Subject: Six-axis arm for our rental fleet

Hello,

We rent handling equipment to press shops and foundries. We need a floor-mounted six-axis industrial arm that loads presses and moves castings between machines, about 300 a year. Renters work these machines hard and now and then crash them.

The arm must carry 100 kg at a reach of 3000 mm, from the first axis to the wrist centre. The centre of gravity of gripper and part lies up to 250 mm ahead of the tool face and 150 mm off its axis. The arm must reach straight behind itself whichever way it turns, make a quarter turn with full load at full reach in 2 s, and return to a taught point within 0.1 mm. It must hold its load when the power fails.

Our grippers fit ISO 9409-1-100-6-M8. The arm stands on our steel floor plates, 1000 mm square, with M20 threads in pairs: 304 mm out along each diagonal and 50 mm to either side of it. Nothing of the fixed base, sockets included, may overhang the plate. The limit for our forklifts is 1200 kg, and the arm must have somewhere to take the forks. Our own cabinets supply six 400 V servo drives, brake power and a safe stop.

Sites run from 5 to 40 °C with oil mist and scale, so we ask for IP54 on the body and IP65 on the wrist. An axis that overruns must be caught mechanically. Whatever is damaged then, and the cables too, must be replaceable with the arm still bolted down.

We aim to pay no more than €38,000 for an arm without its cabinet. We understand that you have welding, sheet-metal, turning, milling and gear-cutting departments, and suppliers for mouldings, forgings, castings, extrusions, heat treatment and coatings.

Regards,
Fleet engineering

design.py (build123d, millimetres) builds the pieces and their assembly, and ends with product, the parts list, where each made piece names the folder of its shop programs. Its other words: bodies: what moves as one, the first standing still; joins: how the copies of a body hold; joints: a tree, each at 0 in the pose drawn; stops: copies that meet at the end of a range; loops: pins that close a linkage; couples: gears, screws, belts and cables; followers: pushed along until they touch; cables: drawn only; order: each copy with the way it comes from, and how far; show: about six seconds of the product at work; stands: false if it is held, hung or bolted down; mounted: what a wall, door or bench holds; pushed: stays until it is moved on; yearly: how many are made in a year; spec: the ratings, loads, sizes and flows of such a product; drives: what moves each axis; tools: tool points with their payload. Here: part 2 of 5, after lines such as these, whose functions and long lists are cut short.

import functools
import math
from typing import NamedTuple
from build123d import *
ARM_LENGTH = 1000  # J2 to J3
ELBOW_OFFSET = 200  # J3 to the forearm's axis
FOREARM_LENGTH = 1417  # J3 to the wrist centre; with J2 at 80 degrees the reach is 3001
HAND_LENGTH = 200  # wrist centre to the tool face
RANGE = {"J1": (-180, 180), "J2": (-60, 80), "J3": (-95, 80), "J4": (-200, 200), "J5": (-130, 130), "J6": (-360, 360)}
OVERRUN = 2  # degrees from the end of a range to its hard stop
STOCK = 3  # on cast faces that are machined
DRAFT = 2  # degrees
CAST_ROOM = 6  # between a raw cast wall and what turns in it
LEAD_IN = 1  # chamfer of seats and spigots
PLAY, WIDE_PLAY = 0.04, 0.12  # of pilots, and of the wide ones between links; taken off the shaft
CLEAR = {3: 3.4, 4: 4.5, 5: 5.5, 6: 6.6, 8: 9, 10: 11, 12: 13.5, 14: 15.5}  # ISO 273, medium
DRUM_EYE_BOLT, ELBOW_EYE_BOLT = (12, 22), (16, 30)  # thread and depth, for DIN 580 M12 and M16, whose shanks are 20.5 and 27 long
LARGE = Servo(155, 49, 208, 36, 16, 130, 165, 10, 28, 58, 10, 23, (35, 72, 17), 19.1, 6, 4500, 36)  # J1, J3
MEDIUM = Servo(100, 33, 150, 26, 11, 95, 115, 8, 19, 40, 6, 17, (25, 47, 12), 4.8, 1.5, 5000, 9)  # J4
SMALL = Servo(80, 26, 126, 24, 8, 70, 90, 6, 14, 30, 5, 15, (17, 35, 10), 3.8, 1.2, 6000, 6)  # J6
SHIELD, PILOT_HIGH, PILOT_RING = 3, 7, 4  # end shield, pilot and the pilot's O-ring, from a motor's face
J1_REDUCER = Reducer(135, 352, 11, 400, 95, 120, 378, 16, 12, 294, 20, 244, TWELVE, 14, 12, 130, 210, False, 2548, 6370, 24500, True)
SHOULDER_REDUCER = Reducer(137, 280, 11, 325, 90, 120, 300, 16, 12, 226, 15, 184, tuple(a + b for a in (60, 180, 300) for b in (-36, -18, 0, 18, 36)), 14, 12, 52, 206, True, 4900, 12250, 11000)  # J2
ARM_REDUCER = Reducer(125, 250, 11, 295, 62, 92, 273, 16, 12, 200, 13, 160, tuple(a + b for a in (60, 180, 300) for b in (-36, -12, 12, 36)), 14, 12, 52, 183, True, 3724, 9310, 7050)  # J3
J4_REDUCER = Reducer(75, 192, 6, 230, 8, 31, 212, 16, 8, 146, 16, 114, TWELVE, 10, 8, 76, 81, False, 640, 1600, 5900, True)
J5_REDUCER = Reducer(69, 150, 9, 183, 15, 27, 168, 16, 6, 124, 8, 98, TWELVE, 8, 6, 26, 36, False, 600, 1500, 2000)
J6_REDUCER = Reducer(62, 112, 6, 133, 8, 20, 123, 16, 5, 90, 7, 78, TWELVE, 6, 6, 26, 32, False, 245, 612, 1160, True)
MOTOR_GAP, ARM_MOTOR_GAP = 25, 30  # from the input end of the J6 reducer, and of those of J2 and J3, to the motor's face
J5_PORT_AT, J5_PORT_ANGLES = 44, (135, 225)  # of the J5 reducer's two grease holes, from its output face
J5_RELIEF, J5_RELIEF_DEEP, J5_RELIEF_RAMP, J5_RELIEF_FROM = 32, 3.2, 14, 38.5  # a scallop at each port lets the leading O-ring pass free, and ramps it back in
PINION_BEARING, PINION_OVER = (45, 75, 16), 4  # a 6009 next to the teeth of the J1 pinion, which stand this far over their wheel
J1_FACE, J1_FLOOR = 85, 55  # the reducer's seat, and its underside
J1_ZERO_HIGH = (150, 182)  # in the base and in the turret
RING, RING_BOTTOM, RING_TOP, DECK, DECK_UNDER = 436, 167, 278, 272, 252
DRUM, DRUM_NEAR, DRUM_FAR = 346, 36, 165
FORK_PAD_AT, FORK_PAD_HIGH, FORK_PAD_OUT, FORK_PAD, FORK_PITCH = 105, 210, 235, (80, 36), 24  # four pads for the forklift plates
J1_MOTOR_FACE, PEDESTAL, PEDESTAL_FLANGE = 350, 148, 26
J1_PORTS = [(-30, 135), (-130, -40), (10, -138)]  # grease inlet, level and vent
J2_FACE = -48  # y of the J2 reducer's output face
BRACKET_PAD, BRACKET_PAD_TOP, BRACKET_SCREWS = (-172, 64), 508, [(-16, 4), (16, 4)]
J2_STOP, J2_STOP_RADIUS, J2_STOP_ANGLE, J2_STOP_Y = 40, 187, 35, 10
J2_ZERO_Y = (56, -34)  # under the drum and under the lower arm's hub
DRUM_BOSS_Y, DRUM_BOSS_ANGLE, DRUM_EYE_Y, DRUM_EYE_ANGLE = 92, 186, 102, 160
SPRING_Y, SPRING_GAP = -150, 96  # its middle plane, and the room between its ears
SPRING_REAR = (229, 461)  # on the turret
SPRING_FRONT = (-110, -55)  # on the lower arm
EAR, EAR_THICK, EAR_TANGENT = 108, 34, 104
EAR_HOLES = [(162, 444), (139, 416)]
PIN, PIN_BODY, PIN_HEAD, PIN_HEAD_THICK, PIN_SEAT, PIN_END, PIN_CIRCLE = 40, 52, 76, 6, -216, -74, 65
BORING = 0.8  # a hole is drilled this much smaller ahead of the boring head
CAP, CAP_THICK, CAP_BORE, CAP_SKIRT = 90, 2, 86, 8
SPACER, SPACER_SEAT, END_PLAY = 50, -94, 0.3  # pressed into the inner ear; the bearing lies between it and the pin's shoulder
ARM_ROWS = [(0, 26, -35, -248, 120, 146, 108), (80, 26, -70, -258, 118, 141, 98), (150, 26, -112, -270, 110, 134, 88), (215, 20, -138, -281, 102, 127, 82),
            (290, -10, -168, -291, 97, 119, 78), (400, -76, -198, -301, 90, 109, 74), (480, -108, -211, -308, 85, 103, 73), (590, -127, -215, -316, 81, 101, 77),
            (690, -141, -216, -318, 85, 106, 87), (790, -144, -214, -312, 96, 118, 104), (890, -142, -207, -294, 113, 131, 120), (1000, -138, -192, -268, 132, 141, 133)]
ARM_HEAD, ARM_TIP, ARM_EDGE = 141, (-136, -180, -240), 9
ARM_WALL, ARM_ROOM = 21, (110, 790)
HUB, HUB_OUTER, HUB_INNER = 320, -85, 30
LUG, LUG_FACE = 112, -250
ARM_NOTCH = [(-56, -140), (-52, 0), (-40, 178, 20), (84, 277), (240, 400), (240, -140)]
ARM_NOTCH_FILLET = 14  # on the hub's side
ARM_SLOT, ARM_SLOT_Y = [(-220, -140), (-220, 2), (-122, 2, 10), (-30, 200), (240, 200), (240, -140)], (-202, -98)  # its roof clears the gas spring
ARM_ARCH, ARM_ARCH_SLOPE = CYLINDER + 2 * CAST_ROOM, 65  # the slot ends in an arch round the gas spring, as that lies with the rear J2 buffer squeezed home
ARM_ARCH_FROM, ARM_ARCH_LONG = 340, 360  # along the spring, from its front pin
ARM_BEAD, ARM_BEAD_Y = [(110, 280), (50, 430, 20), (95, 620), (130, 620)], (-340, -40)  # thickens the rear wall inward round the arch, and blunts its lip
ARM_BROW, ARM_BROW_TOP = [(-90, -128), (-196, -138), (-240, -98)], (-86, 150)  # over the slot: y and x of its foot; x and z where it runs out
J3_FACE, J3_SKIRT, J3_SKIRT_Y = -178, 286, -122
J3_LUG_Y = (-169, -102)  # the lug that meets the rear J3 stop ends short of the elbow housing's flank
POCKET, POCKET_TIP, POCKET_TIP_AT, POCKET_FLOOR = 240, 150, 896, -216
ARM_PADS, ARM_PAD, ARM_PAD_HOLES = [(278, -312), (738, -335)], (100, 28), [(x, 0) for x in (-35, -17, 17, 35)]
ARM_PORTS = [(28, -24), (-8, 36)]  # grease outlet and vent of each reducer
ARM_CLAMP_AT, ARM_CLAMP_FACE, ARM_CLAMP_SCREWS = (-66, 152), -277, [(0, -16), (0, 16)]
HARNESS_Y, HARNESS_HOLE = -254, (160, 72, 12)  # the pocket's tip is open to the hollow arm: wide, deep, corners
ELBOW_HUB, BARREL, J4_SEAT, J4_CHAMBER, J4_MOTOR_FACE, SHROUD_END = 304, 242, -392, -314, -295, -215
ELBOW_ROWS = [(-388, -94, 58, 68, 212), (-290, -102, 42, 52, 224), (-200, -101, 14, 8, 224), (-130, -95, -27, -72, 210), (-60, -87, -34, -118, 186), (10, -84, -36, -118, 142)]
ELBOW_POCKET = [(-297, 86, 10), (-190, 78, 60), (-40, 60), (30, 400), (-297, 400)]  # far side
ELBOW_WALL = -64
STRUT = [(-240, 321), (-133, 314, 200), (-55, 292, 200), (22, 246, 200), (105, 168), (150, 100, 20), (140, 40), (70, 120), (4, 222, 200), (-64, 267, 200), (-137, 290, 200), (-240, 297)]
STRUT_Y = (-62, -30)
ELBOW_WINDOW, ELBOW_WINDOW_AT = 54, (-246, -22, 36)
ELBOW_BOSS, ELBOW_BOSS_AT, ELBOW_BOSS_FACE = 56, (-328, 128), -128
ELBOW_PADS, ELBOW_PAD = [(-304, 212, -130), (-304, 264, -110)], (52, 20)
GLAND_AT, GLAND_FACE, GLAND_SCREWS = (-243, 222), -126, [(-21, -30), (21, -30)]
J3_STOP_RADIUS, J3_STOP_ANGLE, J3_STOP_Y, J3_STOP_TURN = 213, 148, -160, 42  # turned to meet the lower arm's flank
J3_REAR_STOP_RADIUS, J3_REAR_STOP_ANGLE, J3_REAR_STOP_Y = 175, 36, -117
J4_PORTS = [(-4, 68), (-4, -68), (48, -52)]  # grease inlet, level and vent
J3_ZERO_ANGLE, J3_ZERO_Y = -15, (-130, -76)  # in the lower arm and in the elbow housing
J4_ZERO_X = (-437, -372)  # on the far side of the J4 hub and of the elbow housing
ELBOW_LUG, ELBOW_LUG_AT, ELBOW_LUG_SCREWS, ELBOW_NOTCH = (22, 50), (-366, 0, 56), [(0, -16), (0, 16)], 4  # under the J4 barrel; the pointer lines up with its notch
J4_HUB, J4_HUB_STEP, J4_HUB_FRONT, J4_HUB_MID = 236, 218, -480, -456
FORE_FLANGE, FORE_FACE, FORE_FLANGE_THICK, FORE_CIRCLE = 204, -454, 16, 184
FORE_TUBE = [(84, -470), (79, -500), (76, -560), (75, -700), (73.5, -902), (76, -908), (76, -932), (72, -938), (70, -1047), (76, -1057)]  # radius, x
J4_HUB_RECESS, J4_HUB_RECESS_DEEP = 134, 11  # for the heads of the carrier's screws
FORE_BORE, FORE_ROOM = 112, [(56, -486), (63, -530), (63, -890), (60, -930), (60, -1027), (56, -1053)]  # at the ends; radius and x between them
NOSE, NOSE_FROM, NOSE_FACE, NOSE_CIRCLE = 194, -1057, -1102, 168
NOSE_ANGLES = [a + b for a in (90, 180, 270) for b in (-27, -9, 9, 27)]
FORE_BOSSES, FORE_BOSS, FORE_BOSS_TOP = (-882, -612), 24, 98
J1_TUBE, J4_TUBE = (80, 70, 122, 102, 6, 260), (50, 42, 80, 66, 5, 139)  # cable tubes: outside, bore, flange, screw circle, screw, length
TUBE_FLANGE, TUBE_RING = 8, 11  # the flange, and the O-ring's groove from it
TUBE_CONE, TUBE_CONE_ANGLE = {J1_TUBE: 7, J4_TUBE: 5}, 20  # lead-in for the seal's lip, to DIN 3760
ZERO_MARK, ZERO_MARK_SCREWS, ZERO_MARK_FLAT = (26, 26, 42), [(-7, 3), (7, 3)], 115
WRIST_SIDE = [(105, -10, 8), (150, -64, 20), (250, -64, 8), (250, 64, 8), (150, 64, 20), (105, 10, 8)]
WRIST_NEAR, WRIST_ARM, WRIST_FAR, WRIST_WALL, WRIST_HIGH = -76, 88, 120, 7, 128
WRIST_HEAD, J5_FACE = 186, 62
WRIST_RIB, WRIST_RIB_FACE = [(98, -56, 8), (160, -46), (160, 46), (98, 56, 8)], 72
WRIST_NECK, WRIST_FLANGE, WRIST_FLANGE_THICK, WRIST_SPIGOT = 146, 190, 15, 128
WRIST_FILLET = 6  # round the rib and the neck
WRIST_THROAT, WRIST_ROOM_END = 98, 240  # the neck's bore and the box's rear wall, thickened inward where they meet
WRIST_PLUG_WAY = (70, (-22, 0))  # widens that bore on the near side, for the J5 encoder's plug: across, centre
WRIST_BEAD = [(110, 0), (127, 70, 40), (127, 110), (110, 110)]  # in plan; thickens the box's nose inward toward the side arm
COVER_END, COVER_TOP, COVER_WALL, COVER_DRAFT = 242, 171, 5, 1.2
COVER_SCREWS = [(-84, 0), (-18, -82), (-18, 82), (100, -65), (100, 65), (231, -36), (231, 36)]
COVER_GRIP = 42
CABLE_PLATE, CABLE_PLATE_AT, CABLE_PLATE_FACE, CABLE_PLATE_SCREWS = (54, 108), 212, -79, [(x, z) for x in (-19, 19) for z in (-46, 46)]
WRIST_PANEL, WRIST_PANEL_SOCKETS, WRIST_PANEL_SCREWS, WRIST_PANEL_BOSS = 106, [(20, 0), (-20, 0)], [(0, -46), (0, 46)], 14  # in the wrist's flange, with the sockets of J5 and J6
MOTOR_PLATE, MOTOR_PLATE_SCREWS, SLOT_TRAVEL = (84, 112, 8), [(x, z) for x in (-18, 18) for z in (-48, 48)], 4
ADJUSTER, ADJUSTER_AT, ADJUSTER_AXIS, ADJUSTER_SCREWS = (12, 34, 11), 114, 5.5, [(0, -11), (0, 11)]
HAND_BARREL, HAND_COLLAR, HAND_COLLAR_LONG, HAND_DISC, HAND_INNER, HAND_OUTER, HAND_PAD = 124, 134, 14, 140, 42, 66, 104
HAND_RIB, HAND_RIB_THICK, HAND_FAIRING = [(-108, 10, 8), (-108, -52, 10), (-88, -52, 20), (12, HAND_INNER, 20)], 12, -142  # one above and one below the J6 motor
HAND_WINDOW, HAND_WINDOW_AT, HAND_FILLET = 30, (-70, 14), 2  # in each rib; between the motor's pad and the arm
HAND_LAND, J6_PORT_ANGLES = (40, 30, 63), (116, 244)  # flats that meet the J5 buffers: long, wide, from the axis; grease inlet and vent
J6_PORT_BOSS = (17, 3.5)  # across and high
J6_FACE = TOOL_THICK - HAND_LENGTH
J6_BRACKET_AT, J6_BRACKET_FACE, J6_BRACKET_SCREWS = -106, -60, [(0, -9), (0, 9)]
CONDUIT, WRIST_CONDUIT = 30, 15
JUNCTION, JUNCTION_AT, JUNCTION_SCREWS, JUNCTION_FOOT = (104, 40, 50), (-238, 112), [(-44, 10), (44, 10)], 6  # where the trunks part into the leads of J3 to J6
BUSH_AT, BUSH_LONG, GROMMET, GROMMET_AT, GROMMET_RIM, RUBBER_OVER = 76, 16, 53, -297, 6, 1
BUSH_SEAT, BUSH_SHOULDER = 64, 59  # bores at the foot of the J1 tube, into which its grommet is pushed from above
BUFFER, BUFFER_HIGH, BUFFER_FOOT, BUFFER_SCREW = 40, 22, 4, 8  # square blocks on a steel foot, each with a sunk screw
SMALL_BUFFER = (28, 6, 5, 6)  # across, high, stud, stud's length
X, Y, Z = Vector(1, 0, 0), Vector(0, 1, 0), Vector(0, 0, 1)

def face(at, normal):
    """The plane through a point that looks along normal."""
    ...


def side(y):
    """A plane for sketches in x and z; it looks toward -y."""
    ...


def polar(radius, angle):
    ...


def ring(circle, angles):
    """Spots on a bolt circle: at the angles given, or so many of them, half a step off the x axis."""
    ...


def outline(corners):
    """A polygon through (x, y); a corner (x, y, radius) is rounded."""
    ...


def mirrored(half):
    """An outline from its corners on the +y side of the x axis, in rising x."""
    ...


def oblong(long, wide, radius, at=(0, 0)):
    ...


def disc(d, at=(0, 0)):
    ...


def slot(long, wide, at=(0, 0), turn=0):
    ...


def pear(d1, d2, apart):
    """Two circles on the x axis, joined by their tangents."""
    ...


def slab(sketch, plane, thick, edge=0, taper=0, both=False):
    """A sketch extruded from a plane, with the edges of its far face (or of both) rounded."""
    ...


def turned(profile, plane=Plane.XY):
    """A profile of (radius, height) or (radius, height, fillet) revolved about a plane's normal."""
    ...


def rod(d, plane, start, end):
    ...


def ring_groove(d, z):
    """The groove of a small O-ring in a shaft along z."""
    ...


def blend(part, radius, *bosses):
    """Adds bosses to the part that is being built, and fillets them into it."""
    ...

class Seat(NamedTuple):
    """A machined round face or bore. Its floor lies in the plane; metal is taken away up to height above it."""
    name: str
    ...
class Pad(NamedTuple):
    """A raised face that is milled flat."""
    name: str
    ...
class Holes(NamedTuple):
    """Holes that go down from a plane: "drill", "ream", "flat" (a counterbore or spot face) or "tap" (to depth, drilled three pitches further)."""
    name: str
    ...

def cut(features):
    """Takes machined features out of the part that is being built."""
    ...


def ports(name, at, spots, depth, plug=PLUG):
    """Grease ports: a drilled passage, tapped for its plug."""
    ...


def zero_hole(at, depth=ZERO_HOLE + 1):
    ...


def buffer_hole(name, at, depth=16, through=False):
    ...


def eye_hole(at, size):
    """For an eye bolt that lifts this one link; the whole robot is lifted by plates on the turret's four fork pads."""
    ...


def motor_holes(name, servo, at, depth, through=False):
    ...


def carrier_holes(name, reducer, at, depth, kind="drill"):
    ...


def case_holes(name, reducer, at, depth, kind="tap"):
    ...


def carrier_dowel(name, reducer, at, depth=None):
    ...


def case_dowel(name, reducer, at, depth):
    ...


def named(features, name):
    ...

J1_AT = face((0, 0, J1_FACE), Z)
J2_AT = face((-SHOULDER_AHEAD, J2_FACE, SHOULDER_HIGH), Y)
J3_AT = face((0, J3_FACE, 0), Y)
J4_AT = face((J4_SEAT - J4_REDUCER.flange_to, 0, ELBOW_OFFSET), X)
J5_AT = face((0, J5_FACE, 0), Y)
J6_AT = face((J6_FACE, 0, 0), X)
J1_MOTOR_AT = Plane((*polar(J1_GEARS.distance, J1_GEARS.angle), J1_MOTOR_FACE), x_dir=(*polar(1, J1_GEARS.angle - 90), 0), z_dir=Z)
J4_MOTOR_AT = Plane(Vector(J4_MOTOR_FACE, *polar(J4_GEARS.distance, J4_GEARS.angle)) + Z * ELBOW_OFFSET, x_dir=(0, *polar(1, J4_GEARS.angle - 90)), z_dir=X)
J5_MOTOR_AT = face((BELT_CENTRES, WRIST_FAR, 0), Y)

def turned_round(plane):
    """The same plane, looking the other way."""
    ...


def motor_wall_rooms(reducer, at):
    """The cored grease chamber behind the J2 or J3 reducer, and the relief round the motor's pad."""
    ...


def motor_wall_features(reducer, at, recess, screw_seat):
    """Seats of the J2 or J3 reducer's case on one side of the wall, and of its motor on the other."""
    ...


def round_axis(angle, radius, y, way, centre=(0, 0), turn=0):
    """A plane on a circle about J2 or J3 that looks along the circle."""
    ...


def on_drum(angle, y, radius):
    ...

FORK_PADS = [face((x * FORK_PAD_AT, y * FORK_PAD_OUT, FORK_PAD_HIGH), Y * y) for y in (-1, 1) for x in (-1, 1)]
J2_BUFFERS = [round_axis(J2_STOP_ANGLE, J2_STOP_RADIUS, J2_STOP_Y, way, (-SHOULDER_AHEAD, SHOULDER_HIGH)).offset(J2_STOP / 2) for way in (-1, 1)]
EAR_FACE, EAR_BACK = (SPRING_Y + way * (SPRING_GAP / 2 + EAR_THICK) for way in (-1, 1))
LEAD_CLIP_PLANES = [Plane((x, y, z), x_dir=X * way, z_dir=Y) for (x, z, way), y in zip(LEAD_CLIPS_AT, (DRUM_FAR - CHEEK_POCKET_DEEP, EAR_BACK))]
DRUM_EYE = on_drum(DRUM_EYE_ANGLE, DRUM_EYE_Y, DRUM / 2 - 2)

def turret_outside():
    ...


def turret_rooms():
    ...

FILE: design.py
def pivot_features(at, outer, end):
    """Bores of a gas spring pin through both its ears, from outer to end; at lies on the seat of the pin's head."""
    return [
        Seat("Cap bore", at, CAP_BORE, PIN_SEAT - outer, fit=True),
        Seat("Pin body bore", at.offset(PIN_SEAT - SPRING_Y), PIN_BODY, SPRING_Y - PIN_SEAT, fit=True),
        Seat("Spacer seat", at.offset(PIN_SEAT - SPACER_SEAT), SPACER, SPACER_SEAT - SPRING_Y),  # H7
        Seat("Pin bore", at.offset(PIN_SEAT - end), PIN, end - SPRING_Y),  # H7
        Holes("Pin screws", at, ring(PIN_CIRCLE, 4), 6, 12, "tap")]


REAR_PIN_AT = face((SPRING_REAR[0], PIN_SEAT, SPRING_REAR[1]), -Y)
FRONT_PIN_AT = face((SPRING_FRONT[0], PIN_SEAT, SPRING_FRONT[1]), -Y)


def turret_features():
    reducer, under = J1_REDUCER, turned_round(J1_AT)
    bracket = face((*BRACKET_PAD, BRACKET_PAD_TOP), Z)
    return [
        Seat("J1 case seat", under.offset(-reducer.flange_to), reducer.flange + 6, STOCK + 1, reducer.body - 10),
        Seat("J1 case pilot", under.offset(-reducer.length - 1), reducer.body, reducer.length + 1 - reducer.flange_to, reducer.body - 14, True),
        Seat("J1 seal bore", face((0, 0, DECK_UNDER + 10), -Z), 100, 10, J1_TUBE[0], True),  # for a seal 80 x 100 x 10
        case_holes("J1 case screws", reducer, under.offset(-reducer.flange_to), 24),
        *ports("J1 ports", Plane.XY.offset(DECK), J1_PORTS, DECK - DECK_UNDER + 1),
        Pad("J1 motor pad", J1_MOTOR_AT, LARGE.frame + 6, LARGE.frame + 6),
        Seat("J1 motor pilot", J1_MOTOR_AT.offset(-PILOT_HIGH - 1), LARGE.pilot, PILOT_HIGH + 1, 94, True),
        Seat("Pinion bearing seat", J1_MOTOR_AT.offset(DECK_UNDER - 5 - J1_MOTOR_FACE), PINION_BEARING[1], DECK - DECK_UNDER + 5, PINION_BEARING[1] - 10, True),
        motor_holes("J1 motor screws", LARGE, J1_MOTOR_AT, PEDESTAL_FLANGE + 1, True),
        Pad("Bracket pad", bracket, 74, 52),
        Holes("Bracket screws", bracket, BRACKET_SCREWS, 8, 18, "tap"),
        *[Holes("Clip screw", at, [(0, 0)], 6, 12, "tap") for at in LEAD_CLIP_PLANES],
        *motor_wall_features(SHOULDER_REDUCER, J2_AT, (SHOULDER_REDUCER.flange + 2 * STOCK, J2_FACE + SHOULDER_REDUCER.flange_to - DRUM_NEAR + 1), (SHOULDER_REDUCER.case_circle + 22, STOCK + 1)),
        *pivot_features(REAR_PIN_AT, EAR_FACE, EAR_BACK + 0.5),
        Holes("Ear holes", side(EAR_FACE - 3), EAR_HOLES, 9, EAR_THICK + 4),
        Holes("Far ear holes", face((0, EAR_BACK, 0), Y), [(x, -z) for x, z in EAR_HOLES], 9, EAR_THICK + 1),
        *[f for pad in FORK_PADS for f in (Pad("Fork pad", pad, FORK_PAD[0] + 4, FORK_PAD[1] + 4), Holes("Fork screws", pad, [(k * FORK_PITCH, 0) for k in (-1, 0, 1)], 12, 20, "tap"))],
        buffer_hole("J2 buffer", J2_BUFFERS[0], J2_STOP + 1, True),
        zero_hole(face((0, RING / 2, J1_ZERO_HIGH[1]), Y)), zero_hole(on_drum(270, J2_ZERO_Y[0], DRUM / 2 + 4)),
        Holes("Drum boss", on_drum(DRUM_BOSS_ANGLE, DRUM_BOSS_Y, DRUM / 2 + 8), [(-14, 0), (14, 0)], 8, 10, "tap"),
        Pad("Eye pad", DRUM_EYE.shift_origin(DRUM_EYE.origin + Y * 25), 90, 80), eye_hole(DRUM_EYE, DRUM_EYE_BOLT)]


def make_turret():
    with BuildPart() as turret:
        add(turret_outside())
        add(turret_rooms(), mode=Mode.SUBTRACT)
        cut(turret_features())
    return turret.part


# ================================================================ lower arm
def eased(rows, at):
    """The row at a place between the given ones, on curves that never overshoot them."""
    rates = [[(v - u) / (b[0] - a[0]) for u, v in zip(a, b)] for a, b in zip(rows, rows[1:])]
    slopes = [rates[0], *([2 * p * q / (p + q) if p * q > 0 else 0 for p, q in zip(a, b)] for a, b in zip(rates, rates[1:])), rates[-1]]
    k = min(sum(row[0] <= at for row in rows), len(rows) - 1) - 1
    step = rows[k + 1][0] - rows[k][0]
    t = (at - rows[k][0]) / step
    return [(1 + 2 * t) * (1 - t) ** 2 * a + t * (1 - t) ** 2 * step * p + t * t * (3 - 2 * t) * b + t * t * (t - 1) * step * q for a, b, p, q in zip(rows[k], rows[k + 1], slopes[k], slopes[k + 1])]


def arm_section(z, inner, ridge, outer, w_inner, w_ridge, w_outer, edge):
    """Eight sides: a ridge along each flank, and faces that rise to the parting by their draft."""
    rise = math.tan(math.radians(DRAFT))
    half = [(w_inner, inner, edge), (w_ridge, ridge), (w_outer, outer, edge)]
    corners = [(0, inner + rise * w_inner), *half, (0, outer - rise * w_outer), *[(-c[0], *c[1:]) for c in half[::-1]]]
    return outline(corners).face().outer_wire().moved(Pos(0, 0, z))


def arm_row(z):
    return eased([*ARM_ROWS, (ARM_LENGTH + ARM_HEAD, *ARM_TIP, *ARM_ROWS[-1][4:])], z)


J3_ON_ARM = face((0, J3_FACE, ARM_LENGTH), Y)
J2_ON_ARM = face((0, J2_FACE, 0), Y)


@functools.cache
def lower_arm_outside():
    sections = [arm_section(*arm_row(z), ARM_EDGE) for z in range(0, ARM_LENGTH + 1, 40)]
    for angle in (14, 28, 41, 53, 64, 74, 82, 87):  # the head closes round J3
        narrow, rise = polar(1, angle)
        z, *ys, w_inner, w_ridge, w_outer = arm_row(ARM_LENGTH + ARM_HEAD * rise)
        sections.append(arm_section(z, *ys, w_inner * narrow, w_ridge * narrow, w_outer * narrow, ARM_EDGE * min(1, 6 * narrow)))
    reach, rear_stop = J2_STOP / 2 + BUFFER_HIGH, J3_REAR_STOP_ANGLE + RANGE["J3"][0] - OVERRUN
    first, last = J2_STOP_ANGLE - RANGE["J2"][1] - OVERRUN, J2_STOP_ANGLE - RANGE["J2"][0] + OVERRUN
    run, climb = polar(1, ARM_ARCH_SLOPE)
    arch = face((SPRING_FRONT[0], SPRING_Y, SPRING_FRONT[1]), (run, 0, climb)).offset(ARM_ARCH_FROM)
    with BuildSketch() as track:  # the way of the turret's J2 stop
        add(outline([(0, 0), *[polar(400, first + (last - first) * k / 3) for k in range(4)]]))
        add([Rot(0, 0, angle) * oblong(100, 2 * reach, 1, (J2_STOP_RADIUS, 0)) for angle in (first, last)])
        Circle(J2_STOP_RADIUS + BUFFER / 2 + CAST_ROOM + 4, mode=Mode.INTERSECT)
        Circle(J2_STOP_RADIUS - BUFFER / 2 - CAST_ROOM, mode=Mode.SUBTRACT)
    with BuildPart() as arm:
        add(Solid.make_loft(sections))
        loft([side(y) * outline([(x, -2), (ARM_BROW_TOP[0], -2), ARM_BROW_TOP]) for y, x in ARM_BROW], ruled=True)
        blend(arm, 5, *[slab(slot(*ARM_PAD, (0, z)), side(y - STOCK), -32) for z, y in ARM_PADS])
        add([slab(outline(ARM_NOTCH), side(HUB_OUTER + 3), 300, edge=ARM_NOTCH_FILLET, both=True), slab(outline(ARM_SLOT), side(ARM_SLOT_Y[1]), ARM_SLOT_Y[1] - ARM_SLOT_Y[0]),
             slab(slot(2 * ARM_ARCH, ARM_ARCH, (0, -ARM_ARCH / 2), 90), arch, ARM_ARCH_LONG),
             slab(outline(ARM_SLOT) & oblong(600, 400, 5, (0, -60)), side(HUB_OUTER + 2), 30)], mode=Mode.SUBTRACT)
        add([slab(disc(HUB), side(HUB_INNER), HUB_INNER - HUB_OUTER, edge=5, both=True),
             # fork of the gas spring
             slab(Pos(*SPRING_FRONT) * Rot(0, 0, 72) * pear(LUG, 36, 150), side(SPRING_Y - SPRING_GAP / 2), SPRING_Y - SPRING_GAP / 2 - LUG_FACE, edge=5, both=True),
             slab(disc(68, SPRING_FRONT), side(HUB_OUTER + 10), HUB_OUTER + 10 - SPRING_Y - SPRING_GAP / 2, edge=3),
             slab(Rot(0, 0, first) * outline([(120, -reach), (J2_STOP_RADIUS + 12, -reach, 3), (J2_STOP_RADIUS + 6, -reach - 22, 12), (120, -reach - 72)]), side(HUB_INNER - 1), BUFFER + 6, edge=2, both=True),
             slab(Rot(0, 0, rear_stop) * oblong(66, 40, 5, (J3_REAR_STOP_RADIUS - 15, -20 - BUFFER_HIGH)), face((0, J3_LUG_Y[1], ARM_LENGTH), -Y), J3_LUG_Y[1] - J3_LUG_Y[0]),
             slab(disc(J3_SKIRT, (0, ARM_LENGTH)), side(J3_FACE - 8), J3_FACE - 8 - J3_SKIRT_Y, edge=3),
             slab(slot(58, 26, ARM_CLAMP_AT, 90), side(ARM_CLAMP_FACE - STOCK), -34)])
        add(slab(track.sketch, side(HUB_INNER + 5), HUB_INNER + 5 - J2_STOP_Y + BUFFER / 2 + CAST_ROOM), mode=Mode.SUBTRACT)
    return arm.part


def carrier_room(reducer, at):
    """The cored recess for the nose of the J2 or J3 reducer."""
    floor, body, flange, step = reducer.nose - CAST_ROOM, reducer.body / 2 + CAST_ROOM, reducer.flange / 2 + CAST_ROOM, reducer.flange_from - CAST_ROOM + 0.5
    return turned([(0, -5), (reducer.out_circle / 2 - 24, -5, 3), (reducer.out_circle / 2 - 20, STOCK), (reducer.output / 2 - STOCK, STOCK), (reducer.output / 2 - STOCK, floor),
                   (body, floor, 3), (body, step), (flange, step), (flange, 100), (0, 100)], at)


@functools.cache
def lower_arm_rooms():
    sections = []
    for z in range(ARM_ROOM[0], ARM_ROOM[1] + 1, 40):
        (_, inner, ridge, outer, *widths), ahead = arm_row(z), arm_row(z + 10)
        sections.append(arm_section(z, inner - ARM_WALL * math.hypot(1, (ahead[1] - inner) / 10), ridge, outer + ARM_WALL, *[w - ARM_WALL for w in widths], 12))
    with BuildPart() as rooms:
        add(Solid.make_loft(sections))
        add(rod(2 * (J2_STOP_RADIUS + 44), side(HUB_OUTER + 6), -150, 0), mode=Mode.SUBTRACT)
        add(slab(outline(ARM_BEAD), side(ARM_BEAD_Y[1]), ARM_BEAD_Y[1] - ARM_BEAD_Y[0]), mode=Mode.SUBTRACT)
        add(slab(oblong(*HARNESS_HOLE, (0, POCKET_FLOOR + 4 - HARNESS_HOLE[1] / 2)), Plane.XY.offset(ARM_ROOM[1] - 20), POCKET_TIP_AT - ARM_ROOM[1] + 10, edge=8))
        add(slab(Pos(0, ARM_LENGTH + 3) * Rot(0, 0, -90) * pear(POCKET, POCKET_TIP, ARM_LENGTH + 3 - POCKET_TIP_AT), side(-340), -340 - POCKET_FLOOR, edge=10))
        add(carrier_room(SHOULDER_REDUCER, J2_ON_ARM))
        add(carrier_room(ARM_REDUCER, J3_ON_ARM))
    return rooms.part


ARM_CLAMP_PLANE = face((ARM_CLAMP_AT[0], ARM_CLAMP_FACE, ARM_CLAMP_AT[1]), -Y)


def lower_arm_features():
    features = [zero_hole(face((0, J2_ZERO_Y[1], -HUB / 2), -Z)), zero_hole(round_axis(J3_ZERO_ANGLE, J3_SKIRT / 2, J3_ZERO_Y[0], 1, (0, ARM_LENGTH), -90))]
    for name, reducer, at, outer in (("J2", SHOULDER_REDUCER, J2_ON_ARM, HUB_OUTER), ("J3", ARM_REDUCER, J3_ON_ARM, POCKET_FLOOR)):
        features += [
            Seat(name + " carrier seat", at, reducer.output, reducer.nose - CAST_ROOM, reducer.out_circle - 50, True),
            carrier_holes(name + " carrier screws", reducer, at, 23, "tap"),
            carrier_dowel(name + " dowel", reducer, at),
            *ports(name + " ports", face((0, outer, at.origin.Z), -Y), ARM_PORTS, at.origin.Y - outer - 4)]
    for z, y in ARM_PADS:
        features += [Pad("Dress pad", face((0, y, z), -Y), ARM_PAD[0] + 4, ARM_PAD[1] + 4), Holes("Dress screws", face((0, y, z), -Y), ARM_PAD_HOLES, 8, 16, "tap")]
    return [*features, *pivot_features(FRONT_PIN_AT, LUG_FACE, PIN_END + 2), Pad("Clamp pad", ARM_CLAMP_PLANE, 30, 62), Holes("Clamp screws", ARM_CLAMP_PLANE, ARM_CLAMP_SCREWS, 6, 15, "tap")]


def make_lower_arm():
    with BuildPart() as arm:
        add(lower_arm_outside())
        add(lower_arm_rooms(), mode=Mode.SUBTRACT)
        cut(lower_arm_features())
        add(turned([(0, 0), ((PIN - BORING) / 2, 0), (0, -0.3 * (PIN - BORING))], named(lower_arm_features(), "Pin bore").at), mode=Mode.SUBTRACT)  # the drill's point
    return arm.part


# ================================================================ elbow housing
def on_barrel(x, angle, radius, high=0):
    """A plane that touches a barrel along x."""
    y, z = polar(radius, angle)
    return face((x, y, z + high), (0, y, z))


J3_BUFFERS = [round_axis(J3_STOP_ANGLE, J3_STOP_RADIUS, J3_STOP_Y, 1, turn=J3_STOP_TURN), round_axis(J3_REAR_STOP_ANGLE, J3_REAR_STOP_RADIUS, J3_REAR_STOP_Y, -1)]
GLAND_PLANE = face((GLAND_AT[0], GLAND_FACE, GLAND_AT[1]), -Y)
ELBOW_EYE = face((ELBOW_BOSS_AT[0], ELBOW_BOSS_FACE, ELBOW_BOSS_AT[1]), -Y)
JUNCTION_PLANE = face((JUNCTION_AT[0], ELBOW_WALL, JUNCTION_AT[1]), Y)
FOREARM_AXIS = face((0, 0, ELBOW_OFFSET), X)
ELBOW_LUG_PLANE = face(ELBOW_LUG_AT, -Z)


@functools.cache
def elbow_outside():
    hub_near, hub_far = J3_FACE + ARM_REDUCER.flange_to - STOCK, J3_FACE + ARM_REDUCER.length + ARM_MOTOR_GAP + STOCK
    sections = [(face((x, 0, 0), X) * oblong(y1 - y0, z1 - z0, 20, ((y0 + y1) / 2, (z0 + z1) / 2))).face().outer_wire() for x, y0, y1, z0, z1 in ELBOW_ROWS]
    shroud = outline([(-BARREL, -20), (-12, -20), (-12, BARREL), (-BARREL, BARREL)])
    with BuildPart() as elbow:
        add(Solid.make_loft(sections))
        add(slab(outline(ELBOW_POCKET), side(ELBOW_WALL), -220), mode=Mode.SUBTRACT)
        add(slab(disc(ELBOW_HUB), side(hub_far), hub_far - hub_near, edge=2, both=True))
        # barrel of the J4 drive; its shroud runs back over the harness to the strut
        add(turned([(0, J4_SEAT - STOCK), (BARREL / 2 - 6, J4_SEAT - STOCK), (BARREL / 2 - 6, J4_SEAT + 7), (BARREL / 2, J4_SEAT + 9, 3), (BARREL / 2, J4_MOTOR_FACE - 2, 6), (0, J4_MOTOR_FACE - 2)], FOREARM_AXIS))
        add(turned([(BARREL / 2 - 23, J4_MOTOR_FACE - 12), (BARREL / 2 - 0.5, J4_MOTOR_FACE - 12), (BARREL / 2 - 0.5, SHROUD_END, 6), (BARREL / 2 - 23, SHROUD_END, 6)], FOREARM_AXIS) & slab(shroud, FOREARM_AXIS, -400))
        add(slab(outline(STRUT), side(STRUT_Y[1]), STRUT_Y[1] - STRUT_Y[0], edge=4, both=True) & rod(BARREL + 1, FOREARM_AXIS, -300, 300) + slab(oblong(400, 300, 5, (40, 120)), side(0), 100))
        # motor pad, stops, bosses, pads and zero marks
        blend(elbow, 6, slab(disc(ELBOW_BOSS, ELBOW_BOSS_AT), side(-85), STOCK - 85 - ELBOW_BOSS_FACE, edge=6, taper=4), slab(outline([(-22, -23, 5), (74, -36), (74, 36), (-22, 23, 5)]), J3_BUFFERS[0], -42, edge=3))
        add([slab(oblong(MEDIUM.frame + 4, MEDIUM.frame + 4, 12), J4_MOTOR_AT.offset(STOCK), -30, edge=4),
             slab(outline([(-21, -21, 5), (31, -21), (31, -39), (83, -39), (83, 12, 5), (53, 21, 20), (-21, 21, 5)]), J3_BUFFERS[1], -52),
             *[slab(oblong(*ELBOW_PAD, 6, (x, z)), side(y), -22) for x, z, y in ELBOW_PADS],
             slab(oblong(62, 84, 8), GLAND_PLANE.offset(STOCK), -28),
             slab(oblong(34, 26, 4), on_barrel(J4_SEAT + 28, 122, BARREL / 2 - 6, ELBOW_OFFSET), 24, edge=3),
             slab(oblong(*ELBOW_LUG, 4), ELBOW_LUG_PLANE.offset(-24), 24, edge=3)])
        add(slab(outline([(0, ELBOW_NOTCH), (-2 * ELBOW_NOTCH, -ELBOW_NOTCH), (2 * ELBOW_NOTCH, -ELBOW_NOTCH)]), face(Vector(ELBOW_LUG_AT) - X * (ELBOW_LUG[0] / 2 + 1), X), ELBOW_LUG[0] / 2), mode=Mode.SUBTRACT)
    return elbow.part

@functools.cache
def elbow_rooms():
    reducer = J4_REDUCER
    with BuildPart() as rooms:
        add(motor_wall_rooms(ARM_REDUCER, J3_AT))
        add(turned([(0, J4_SEAT - 20), (reducer.body / 2 - STOCK, J4_SEAT - 20), (reducer.body / 2 - STOCK, J4_CHAMBER, 5), (GROMMET / 2 - STOCK, J4_CHAMBER), (GROMMET / 2 - STOCK, J4_MOTOR_FACE + 20), (0, J4_MOTOR_FACE + 20)], FOREARM_AXIS))
        add(rod(48, J4_MOTOR_AT, -50, 20))
        add(rod(ELBOW_WINDOW, face(ELBOW_WINDOW_AT, (0.42, 0, 1)), -25, 70))
        add(rod(CONDUIT + 8, GLAND_PLANE, GLAND_FACE - ELBOW_WALL - 4, 20))
    return rooms.part


def elbow_features():
    reducer, front = J4_REDUCER, turned_round(J4_AT)
    return [
        *motor_wall_features(ARM_REDUCER, J3_AT, (ARM_REDUCER.flange + 11, 20), (ARM_REDUCER.case_circle + 34, 14)),
        Seat("J4 case seat", front.offset(-reducer.flange_to), BARREL - 8, STOCK + 1, reducer.body - 10),
        Seat("J4 case pilot", front.offset(-reducer.length - 1), reducer.body, reducer.length + 1 - reducer.flange_to, reducer.body - 12, True),
        Seat("J4 seal bore", turned_round(FOREARM_AXIS).offset(-J4_CHAMBER - 8), 72, 8, GROMMET - 10, True),  # for a seal 50 x 72 x 8
        Seat("Grommet bore", turned_round(FOREARM_AXIS).offset(-J4_MOTOR_FACE - 4), GROMMET, J4_MOTOR_FACE - J4_CHAMBER - 3, GROMMET - 10),
        case_holes("J4 case screws", reducer, front.offset(-reducer.flange_to), 20),
        Pad("J4 motor pad", J4_MOTOR_AT, MEDIUM.frame + 8, MEDIUM.frame + 8),
        Seat("J4 motor pilot", J4_MOTOR_AT.offset(-PILOT_HIGH - 1), MEDIUM.pilot, PILOT_HIGH + 1, 42, True),
        motor_holes("J4 motor screws", MEDIUM, J4_MOTOR_AT, 11),
        *ports("J4 ports", FOREARM_AXIS.offset(J4_MOTOR_FACE - 2), J4_PORTS, J4_MOTOR_FACE - J4_CHAMBER - 1),
        Pad("Gland pad", GLAND_PLANE, 66, 88),
        Holes("Gland screws", GLAND_PLANE, GLAND_SCREWS, 6, 15, "tap"),
        Pad("Eye pad", ELBOW_EYE, ELBOW_BOSS, ELBOW_BOSS), eye_hole(ELBOW_EYE, ELBOW_EYE_BOLT),
        Holes("Box screws", JUNCTION_PLANE, JUNCTION_SCREWS, 5, 12, "tap"),
        zero_hole(round_axis(J3_ZERO_ANGLE, ELBOW_HUB / 2, J3_ZERO_Y[1], 1, turn=-90)), zero_hole(on_barrel(J4_ZERO_X[1], 0, BARREL / 2, ELBOW_OFFSET)),
        Holes("Dress screws", ELBOW_LUG_PLANE, ELBOW_LUG_SCREWS, 5, 8, "tap"),
        *[Holes("Dress screws", face((x, y, z), -Y), [(-15, 0), (15, 0)], 6, 10, "tap") for x, z, y in ELBOW_PADS],
        *[buffer_hole("J3 buffer", at) for at in J3_BUFFERS]]


def make_elbow_housing():
    with BuildPart() as elbow:
        add(elbow_outside())
        add(elbow_rooms(), mode=Mode.SUBTRACT)
        cut(elbow_features())
    return elbow.part


# ================================================================ forearm
ALONG_X = face((0, 0, 0), X)
FORE_SCREW_SEAT = FORE_FACE - FORE_FLANGE_THICK


@functools.cache
def forearm_outside():
    flange = FORE_FLANGE / 2 + STOCK
    with BuildPart() as forearm:
        add(turned([(0, FORE_FACE + STOCK), (flange, FORE_FACE + STOCK), (flange, FORE_SCREW_SEAT - STOCK), (FORE_TUBE[0][0], FORE_SCREW_SEAT - STOCK),
                    *[(r, x, 200 if x > -800 else 4) for r, x in FORE_TUBE[1:]], (NOSE / 2, NOSE_FROM - 1, 6), (NOSE / 2, NOSE_FACE - STOCK), (0, NOSE_FACE - STOCK)], ALONG_X))
        blend(forearm, 5, *[slab(disc(FORE_BOSS, (x, 0)), Plane.XY.offset(66), FORE_BOSS_TOP - 66, edge=3) for x in FORE_BOSSES])
    return forearm.part


def forearm_rooms():
    return turned([(0, FORE_FACE + 20), (FORE_BORE / 2, FORE_FACE + 20), *FORE_ROOM, (FORE_BORE / 2, NOSE_FACE - 20), (0, NOSE_FACE - 20)], ALONG_X)


def forearm_features():
    rear, front = ALONG_X.offset(FORE_FACE), turned_round(ALONG_X.offset(NOSE_FACE))
    return [
        Seat("Rear face", rear, FORE_FLANGE + 10, STOCK + 1),
        Seat("Screw seat", turned_round(rear).offset(FORE_FLANGE_THICK), FORE_FLANGE + 10, STOCK + 1, 2 * FORE_TUBE[0][0]),
        Seat("Front face", front, NOSE + 4, STOCK + 1),
        Seat("Wrist pilot", front.offset(-7), WRIST_SPIGOT, 7, fit=True),
        Holes("Hub screws", rear, ring(FORE_CIRCLE, 16), CLEAR[8], FORE_FLANGE_THICK + 1),
        Holes("Hub dowel", rear, [(FORE_CIRCLE / 2, 0)], 8, 9, "ream"),
        Holes("Wrist screws", front, ring(NOSE_CIRCLE, NOSE_ANGLES), 8, 18, "tap"),
        Holes("Wrist dowel", front, [(NOSE_CIRCLE / 2, 0)], 8, 9, "ream"),
        Holes("Dress screws", Plane.XY.offset(FORE_BOSS_TOP), [(x, 0) for x in FORE_BOSSES], 8, 14, "tap")]


def make_forearm():
    pilot = (FORE_FLANGE - WIDE_PLAY) / 2
    with BuildPart() as forearm:
        add(forearm_outside())
        add(forearm_rooms(), mode=Mode.SUBTRACT)
        add(turned([(pilot - LEAD_IN, FORE_FACE), (pilot + 9, FORE_FACE), (pilot + 9, FORE_SCREW_SEAT), (pilot, FORE_SCREW_SEAT), (pilot, FORE_FACE - LEAD_IN)], ALONG_X), mode=Mode.SUBTRACT)
        cut(forearm_features())
    return forearm.part


# ================================================================ wrist
WRIST_FACE = FOREARM_LENGTH + NOSE_FACE
WRIST_SEAT = WRIST_FACE - WRIST_FLANGE_THICK
CABLE_PLANE = face((CABLE_PLATE_AT, CABLE_PLATE_FACE, 0), -Y)
WRIST_BACK = face((0, WRIST_FAR, 0), Y)
ADJUSTER_PLANE = face((ADJUSTER_AT, WRIST_FAR, 0), Y)
J5_SEAT = side(J5_FACE + J5_REDUCER.flange_to)
J5_PORTS = [round_axis(angle, WRIST_HEAD / 2, J5_FACE + J5_PORT_AT, 1, turn=-90) for angle in J5_PORT_ANGLES]
J5_RELIEFS = [face((x, J5_FACE + J5_RELIEF_FROM, z), Y) for x, z in ring(J5_REDUCER.body + 2 * J5_RELIEF_DEEP - J5_RELIEF, J5_PORT_ANGLES)]
SPIGOT_END = ALONG_X.offset(WRIST_FACE + 6)


def on_wedge(way):
    """A plane on one of the two slanted faces that stop J5, beyond its middle."""
    (x0, z0, _), (x1, z1, _) = WRIST_SIDE[-1], WRIST_SIDE[-2]
    return Plane((x0 + 0.7 * (x1 - x0), 0, way * (z0 + 0.7 * (z1 - z0))), x_dir=Y, z_dir=(z0 - z1, 0, way * (x1 - x0)))


def arm_outline(inset=0):
    """The wrist's side arm and its cover."""
    radius, half, waist = WRIST_HEAD / 2 - inset, WRIST_HIGH / 2 - inset, 160
    x, z = polar(radius, math.degrees(math.atan2(half, waist) + math.acos(radius / math.hypot(waist, half))) + 2)
    with BuildSketch() as sketch:
        with BuildLine():
            ThreePointArc((x, z), (-radius, 0), (x, -z))
            Polyline((x, -z), (waist, -half), (COVER_END - inset, -half), (COVER_END - inset, half), (waist, half), (x, z))
        make_face()
        fillet(sketch.vertices().group_by(Axis.X)[-1], 22 - inset)
        fillet(sketch.vertices().filter_by_position(Axis.X, waist - 1, waist + 1), 120)
    return sketch.sketch


@functools.cache
def wrist_outside():
    neck = turned([(0, 240), (WRIST_HIGH / 2 - 3, 240), (WRIST_HIGH / 2 - 2, 252, 10), (WRIST_NECK / 2, 272, 20), (WRIST_NECK / 2, WRIST_SEAT - STOCK), (WRIST_FLANGE / 2, WRIST_SEAT - STOCK), (WRIST_FLANGE / 2, WRIST_FACE + STOCK),
                   (WRIST_SPIGOT / 2 + STOCK, WRIST_FACE + STOCK), (WRIST_SPIGOT / 2 + STOCK, WRIST_FACE + 6 + STOCK), (0, WRIST_FACE + 6 + STOCK)], ALONG_X)
    with BuildPart() as wrist:
        add(slab(outline([(x, z * (1 - 1 / WRIST_HIGH), r) for x, z, r in WRIST_SIDE]), side(WRIST_FAR - 3), WRIST_FAR - 3 - WRIST_NEAR, edge=5, both=True))
        add(slab(arm_outline(), side(WRIST_FAR + STOCK), WRIST_FAR + STOCK - WRIST_ARM, edge=5))
        blend(wrist, WRIST_FILLET, slab(outline(WRIST_RIB), side(WRIST_ARM + 2), WRIST_ARM + 2 - WRIST_RIB_FACE, edge=4), neck)
        add(rod(WRIST_HEAD - 3, J5_SEAT, -10, STOCK))
        add(slab(oblong(CABLE_PLATE[0] + 2, CABLE_PLATE[1] + 2, 5), CABLE_PLANE.offset(STOCK), -12))
        add(slab(disc(30, (274, 0)), Plane.XY.offset(-62), -14, edge=2))
        add(slab(slot(34, 18, turn=90), on_barrel(280, 135, WRIST_NECK / 2 - 6), 22, edge=2))
    return wrist.part


@functools.cache
def wrist_rooms():
    half = WRIST_HIGH / 2 - WRIST_WALL - 0.5
    with BuildPart() as rooms:
        add(slab(outline([(116, -8, 6), (155, -half, 12), (WRIST_ROOM_END, -half, 6), (WRIST_ROOM_END, half, 6), (155, half, 12), (116, 8, 6)]), side(WRIST_FAR - 16), WRIST_FAR - 16 - WRIST_NEAR - WRIST_WALL - 2, edge=4, both=True))
        # ledges and bosses that keep the holes of the cable plate and the buffers blind
        add([*[slab(oblong(CABLE_PLATE[0] + 16, 26, 4, (6, way * (CABLE_PLATE[1] / 2 - 3))), CABLE_PLANE, -16) for way in (1, -1)], *[rod(12, on_wedge(way), -12.5, 0) for way in (1, -1)]], mode=Mode.SUBTRACT)
        add(slab(outline(WRIST_BEAD), Plane.XY.offset(-half), 2 * half), mode=Mode.SUBTRACT)
        add(turned([(0, WRIST_ROOM_END - 7), (WRIST_THROAT / 2, WRIST_ROOM_END - 7), (WRIST_THROAT / 2, 254, 20), (63, 282), (63, WRIST_SEAT - 6), (WRIST_SPIGOT / 2 - 8, WRIST_SEAT + 4),
                    (WRIST_SPIGOT / 2 - 8, WRIST_FACE + 30), (0, WRIST_FACE + 30)], ALONG_X))
        add(slab(disc(*WRIST_PLUG_WAY), ALONG_X.offset(WRIST_ROOM_END - 7), 50))
        add([slab(slot(2 * WRIST_PANEL_BOSS, WRIST_PANEL_BOSS, (y, z + math.copysign(WRIST_PANEL_BOSS / 2, z)), 90), SPIGOT_END.offset(STOCK), -STOCK - 16, edge=3) for y, z in WRIST_PANEL_SCREWS], mode=Mode.SUBTRACT)
        add(slab(oblong(SMALL.frame + 10, SMALL.frame + 4, 6) + oblong(40, 48, 5, (34, 0)), J5_MOTOR_AT.offset(20), -45))
        add(slab(oblong(CABLE_PLATE[0] - 18, CABLE_PLATE[1] - 32, 8), CABLE_PLANE.offset(20), -40))
        add(rod(J5_REDUCER.body - 2 * STOCK, WRIST_BACK, J5_FACE - WRIST_FAR, 20))
    return rooms.part


def wrist_features():
    rear = ALONG_X.offset(WRIST_FACE)
    return [
        Pad("Cover face", face(((COVER_END - WRIST_HEAD / 2) / 2, WRIST_FAR, 0), Y), COVER_END + WRIST_HEAD / 2 + 6, WRIST_HEAD + 6),
        Seat("J5 case seat", J5_SEAT, J5_REDUCER.flange + 4, STOCK + 1, J5_REDUCER.body - 10),
        Seat("J5 case pilot", side(WRIST_FAR + 1), J5_REDUCER.body, WRIST_FAR + 1 - J5_SEAT.origin.Y, J5_REDUCER.body - 12, True),
        case_holes("J5 case screws", J5_REDUCER, J5_SEAT, 15),
        case_dowel("J5 case dowel", J5_REDUCER, J5_SEAT, J5_REDUCER.dowel + 1),  # the case goes in only with its grease holes on the ports
        zero_hole(face((0, J5_FACE + J5_PORT_AT, WRIST_HEAD / 2), Z)),
        Holes("Cover screws", WRIST_BACK, COVER_SCREWS, 4, 10, "tap"),
        Holes("Plate screws", J5_MOTOR_AT, MOTOR_PLATE_SCREWS, 5, 10, "tap"),
        Holes("Adjuster screws", ADJUSTER_PLANE, ADJUSTER_SCREWS, 4, 11, "tap"),
        Pad("Cable plate pad", CABLE_PLANE, CABLE_PLATE[0] + 6, CABLE_PLATE[1] + 6),
        Holes("Cable plate screws", CABLE_PLANE, CABLE_PLATE_SCREWS, 4, 9, "tap"),
        Seat("Spigot end", SPIGOT_END, WRIST_SPIGOT + 10, STOCK + 1, WRIST_PANEL - 2.5 * WRIST_PANEL_BOSS),
        Holes("Panel screws", SPIGOT_END, WRIST_PANEL_SCREWS, 4, 9, "tap"),
        Seat("Flange face", rear, WRIST_FLANGE + 4, 7, WRIST_SPIGOT - WIDE_PLAY),
        Seat("Screw seat", turned_round(rear).offset(WRIST_FLANGE_THICK), WRIST_FLANGE + 4, STOCK + 1, WRIST_NECK + 4),
        Holes("Forearm screws", rear, ring(NOSE_CIRCLE, NOSE_ANGLES), CLEAR[8], WRIST_FLANGE_THICK + 1),
        Holes("Forearm dowel", rear, [(NOSE_CIRCLE / 2, 0)], 8, 9, "ream"),
        *[f for at in J5_PORTS for f in ports("J5 ports", at, [(0, 0)], (WRIST_HEAD - J5_REDUCER.body) / 2 + 2)],
        *[Holes("J5 buffer", on_wedge(way), [(0, 0)], SMALL_BUFFER[2], SMALL_BUFFER[3] + 1.5, "tap") for way in (1, -1)],
        Holes("Dress screws", on_barrel(280, 135, WRIST_NECK / 2 + 16), [(0, -8), (0, 8)], 5, 8, "tap")]


def make_wrist_body():
    spigot, ramp = (WRIST_SPIGOT - WIDE_PLAY) / 2, (J5_RELIEF_DEEP + 1) / math.tan(math.radians(J5_RELIEF_RAMP))
    with BuildPart() as wrist:
        add(wrist_outside())
        add(wrist_rooms(), mode=Mode.SUBTRACT)
        cut(wrist_features())
        add(turned([(spigot - LEAD_IN, 6), (spigot + 1, 6), (spigot + 1, 5 - LEAD_IN)], ALONG_X.offset(WRIST_FACE)), mode=Mode.SUBTRACT)
        add([turned([(0, 0), (J5_RELIEF / 2, 0), (J5_RELIEF / 2 - J5_RELIEF_DEEP - 1, ramp), (0, ramp)], at) for at in J5_RELIEFS], mode=Mode.SUBTRACT)
    return wrist.part


def cover_body(inset, edge):
    """The cover's drafted outside, or the room that lies inset within it."""
    rim, top = WRIST_FAR - STOCK, COVER_TOP - inset
    with BuildPart() as body:
        loft([side(rim) * arm_outline(inset), side(top) * arm_outline(inset + (top - rim) * math.tan(math.radians(COVER_DRAFT)))], ruled=True)
        fillet(body.faces().sort_by(Axis.Y)[-1].edges(), edge)
    return body.part


def belt_cover_room():
    with BuildPart() as room:
        add(cover_body(COVER_WALL, 1.5))
        for x, z in COVER_SCREWS:  # bosses, run out into the wall
            at, turn = ((x, z + math.copysign(6, z)), 90) if abs(z) > WRIST_HIGH / 3 else ((x + math.copysign(6, x), z), 0)
            add(slab(slot(24, 12, at, turn), side(COVER_TOP), COVER_TOP - WRIST_FAR + STOCK + 1), mode=Mode.SUBTRACT)
    return room.part


def belt_cover_outside():
    return cover_body(0, COVER_WALL + 1.5)


def belt_cover_features():
    top = face((0, COVER_TOP, 0), Y)
    return [
        Pad("Joint face", face(((COVER_END - WRIST_HEAD / 2) / 2, WRIST_FAR, 0), -Y), COVER_END + WRIST_HEAD / 2 + 6, WRIST_HEAD + 6),
        Holes("Screw holes", side(WRIST_FAR), COVER_SCREWS, CLEAR[4], COVER_GRIP + 2),
        Holes("Counterbores", top, COVER_SCREWS, 8, COVER_TOP - WRIST_FAR - COVER_GRIP, "flat")]


def make_belt_cover():
    with BuildPart() as cover:
        add(belt_cover_outside())
        add(belt_cover_room(), mode=Mode.SUBTRACT)
        cut(belt_cover_features())
    return cover.part


J6_SEAT = J6_FACE + J6_REDUCER.flange_to
J6_MOTOR_AT = J6_AT.offset(J6_REDUCER.length + MOTOR_GAP)
J6_BRACKET_PLANE = face((J6_BRACKET_AT, J6_BRACKET_FACE, 0), -Y)
J6_PORTS = [on_barrel(J6_FACE + J6_REDUCER.length + 6.5, angle, HAND_BARREL / 2 + J6_PORT_BOSS[1]) for angle in J6_PORT_ANGLES]


def hand_arm():
    """Runs on tangents from the J5 disc, and is faired into the J6 barrel by a cone. Two ribs make it a channel, whose neutral axis lies at the corner of the motor's pad."""
    (front, near, _), back, far = HAND_RIB[1], J6_MOTOR_AT.origin.X + STOCK, HAND_OUTER + 5
    flank = outline([(-HAND_LENGTH, HAND_RIB[0][1]), *HAND_RIB, (HAND_DISC, HAND_INNER), (HAND_DISC, far), (-HAND_LENGTH, far)]) - disc(HAND_WINDOW, HAND_WINDOW_AT)
    inner, spread = HAND_BARREL / 2 - HAND_RIB_THICK, (HAND_DISC - HAND_BARREL) / 2 / -front
    with BuildPart() as arm:
        add(slab(Rot(0, 0, 180) * pear(HAND_DISC, HAND_BARREL, 4 - front), side(HAND_OUTER), HAND_OUTER - near + 10, edge=4, both=True))
        add(slab(flank, Plane.XY.offset(-HAND_DISC), 2 * HAND_DISC), mode=Mode.INTERSECT)
        fillet(arm.edges(Select.NEW), 3)
        add(turned([(0, HAND_FAIRING), (HAND_BARREL / 2 - 2, HAND_FAIRING), (HAND_BARREL / 2 + 40, back), (HAND_BARREL / 2 + 40, HAND_DISC), (0, HAND_DISC)], ALONG_X), mode=Mode.INTERSECT)
        add(slab(mirrored([(x, inner + spread * (x - front), 10) for x in (back, HAND_DISC)]), side(near - 5), near - 5 - HAND_INNER, edge=6), mode=Mode.SUBTRACT)
    return arm.part


@functools.cache
def tilting_housing_outside():
    back = J6_MOTOR_AT.origin.X
    with BuildPart() as housing:
        add(turned([(0, J6_SEAT - STOCK), (HAND_COLLAR / 2, J6_SEAT - STOCK), (HAND_COLLAR / 2, J6_SEAT + HAND_COLLAR_LONG, 2), (HAND_BARREL / 2, J6_SEAT + HAND_COLLAR_LONG, 2), (HAND_BARREL / 2, back - 8, 3), (0, back - 8)], ALONG_X))
        add(slab(oblong(*HAND_LAND[:2], 4, (back - 12 - HAND_LAND[0] / 2, 0)), Plane.XY.offset(-HAND_LAND[2]), 2 * HAND_LAND[2]))
        add(slab(oblong(HAND_PAD, HAND_PAD, 14), J6_MOTOR_AT.offset(STOCK), -18, edge=3))
        add(hand_arm())
        add([slab(oblong(20, 34, 5), J6_BRACKET_PLANE.offset(STOCK), -14), *[rod(J6_PORT_BOSS[0], at, -9, 0) for at in J6_PORTS]])
    return housing.part


def tilting_housing_rooms():
    body, end = J6_REDUCER.body / 2 - STOCK, J6_REDUCER.length + 12
    with BuildPart() as rooms:
        add(turned([(0, 0), (body, 0), (body, end, 3), (20, end), (20, end + 30), (0, end + 30)], J6_AT))
        # bosses keep the holes of the motor and of the clamp plate blind
        add([*[slab(disc(14, at), J6_MOTOR_AT, -18) for at in ring(SMALL.circle + 4, 4)], slab(oblong(20, 36, 5), J6_BRACKET_PLANE, -20, edge=3)], mode=Mode.SUBTRACT)
    return rooms.part


def tilting_housing_features():
    front, inner = turned_round(J6_AT), side(HAND_INNER - 6)
    return [
        Seat("J6 case seat", front.offset(-J6_REDUCER.flange_to), HAND_COLLAR + 4, STOCK + 1, J6_REDUCER.body - 10),
        Seat("J6 case pilot", front.offset(-J6_REDUCER.length - 1), J6_REDUCER.body, J6_REDUCER.length + 1 - J6_REDUCER.flange_to, J6_REDUCER.body - 12, True),
        case_holes("J6 case screws", J6_REDUCER, front.offset(-J6_REDUCER.flange_to), 10),
        zero_hole(face((0, (HAND_INNER + J5_FACE) / 2, HAND_DISC / 2), Z)), zero_hole(face((J6_SEAT + 6, 0, HAND_COLLAR / 2), Z)),
        Seat("J5 carrier seat", J5_AT, J5_REDUCER.output, HAND_OUTER - J5_FACE, fit=True),
        carrier_holes("J5 carrier screws", J5_REDUCER, J5_AT, J5_FACE - HAND_INNER),
        carrier_dowel("J5 dowel", J5_REDUCER, J5_AT),
        Holes("J5 counterbores", inner, ring(J5_REDUCER.out_circle, J5_REDUCER.out_angles), 15, 6 + 9, "flat"),
        Pad("Motor pad", face(J6_MOTOR_AT.origin + X * 12 + Y * HAND_INNER, -Y), 24, SMALL.frame + 20, HAND_PAD - 8, 10, HAND_FILLET),
        Seat("Motor pilot", J6_MOTOR_AT.offset(11 - MOTOR_GAP), SMALL.pilot, MOTOR_GAP - 11, 34, True),
        motor_holes("Motor screws", SMALL, J6_MOTOR_AT, 9.5),
        Pad("Bracket pad", J6_BRACKET_PLANE, 24, 38),
        Holes("Bracket screws", J6_BRACKET_PLANE, J6_BRACKET_SCREWS, 4, 9, "tap"),
        *[f for at in J6_PORTS for f in ports("J6 ports", at, [(0, 0)], (HAND_BARREL - J6_REDUCER.body) / 2 + J6_PORT_BOSS[1] + 2 * STOCK)]]


def make_tilting_housing():
    with BuildPart() as housing:
        add(tilting_housing_outside())
        add(tilting_housing_rooms(), mode=Mode.SUBTRACT)
        cut(tilting_housing_features())
    return housing.part


# ================================================================ turned pieces
class Turning(NamedTuple):
    """A turned piece: its outside and its bore, each as (radius, z) corners from its lowest z to its highest."""
    outside: list
    bore: list

    def shape(self):
        return turned([*self.outside, *self.bore[::-1]])


def shaft(start, *steps, bore=False, chamfer=LEAD_IN):
    """Corners from (diameter, end) steps, with a chamfer on every edge that stands out."""
    corners, way, z = [], -1 if bore else 1, start
    for k, (d, end) in enumerate(steps):
        before, after = (d > 0 and (not 0 <= n < len(steps) or way * (d - steps[n][0]) > 2 * chamfer and steps[n][0] > 0) for n in (k - 1, k + 1))
        corners += [(d / 2 - way * chamfer, z), (d / 2, z + chamfer)] if before else [(d / 2, z)]
        corners += [(d / 2, end - chamfer), (d / 2 - way * chamfer, end)] if after else [(d / 2, end)]
        z = end
    return corners


def cable_tube_profile(tube):
    outside, bore, flange, _, _, length = tube
    r, cone = (outside - PLAY) / 2, TUBE_CONE[tube]
    inside, seat = shaft(-TUBE_FLANGE, (bore, length), bore=True), BUSH_AT - J1_FLOOR
    if tube is J1_TUBE:  # a cone leads the grommet into its seat
        inside = [*shaft(-TUBE_FLANGE, (BUSH_SHOULDER, seat), bore=True, chamfer=2)[:2], (BUSH_SHOULDER / 2, seat), (BUSH_SEAT / 2, seat), (BUSH_SEAT / 2, seat + BUSH_LONG), (bore / 2, seat + 2 * BUSH_LONG), *inside[2:]]
    return Turning([*shaft(-TUBE_FLANGE, (flange, 0), chamfer=0.8), (r, 0), (r, length - cone), (r - round(cone * math.tan(math.radians(TUBE_CONE_ANGLE)), 1), length)], inside)


def cable_tube_holes(tube):
    return [Holes("Screw holes", face((0, 0, -TUBE_FLANGE), -Z), ring(tube[3], 4), CLEAR[tube[4]], TUBE_FLANGE + 1)]


def make_cable_tube(tube):
    """Keeps the harness away from the gears and the grease of a hollow reducer"""
    with BuildPart() as piece:
        add(cable_tube_profile(tube).shape())
        add(ring_groove(tube[0], TUBE_RING), mode=Mode.SUBTRACT)
        cut(cable_tube_holes(tube))
    return piece.part


def make_j1_cable_tube():
    return make_cable_tube(J1_TUBE)


def make_j4_cable_tube():
    return make_cable_tube(J4_TUBE)


# The J4 hub and the tool flange stand in the frames of their reducers.
HUB_FRONT, HUB_MID, HUB_SEAT = (x - J4_AT.origin.X for x in (J4_HUB_FRONT, J4_HUB_MID, FORE_FACE))
HUB_WEB, HUB_FLOOR = face((0, 0, HUB_SEAT), -Z), face((0, 0, HUB_SEAT + J4_HUB_RECESS_DEEP), -Z)
ZERO_MARK_AT = Plane((0, -ZERO_MARK_FLAT, HUB_MID + ZERO_MARK[1] / 2 + 1), x_dir=X, z_dir=-Y)
J4_HUB_PROFILE = Turning(shaft(HUB_FRONT, (J4_HUB_STEP, HUB_MID), (J4_HUB, -2), (J4_REDUCER.body, J4_REDUCER.nose - 2), chamfer=1.5),
                       shaft(HUB_FRONT, (FORE_FLANGE, HUB_SEAT), (J4_HUB_RECESS, HUB_FLOOR.origin.Z), (J4_TUBE[0], 0), (J4_REDUCER.output, J4_REDUCER.nose - 2), bore=True))
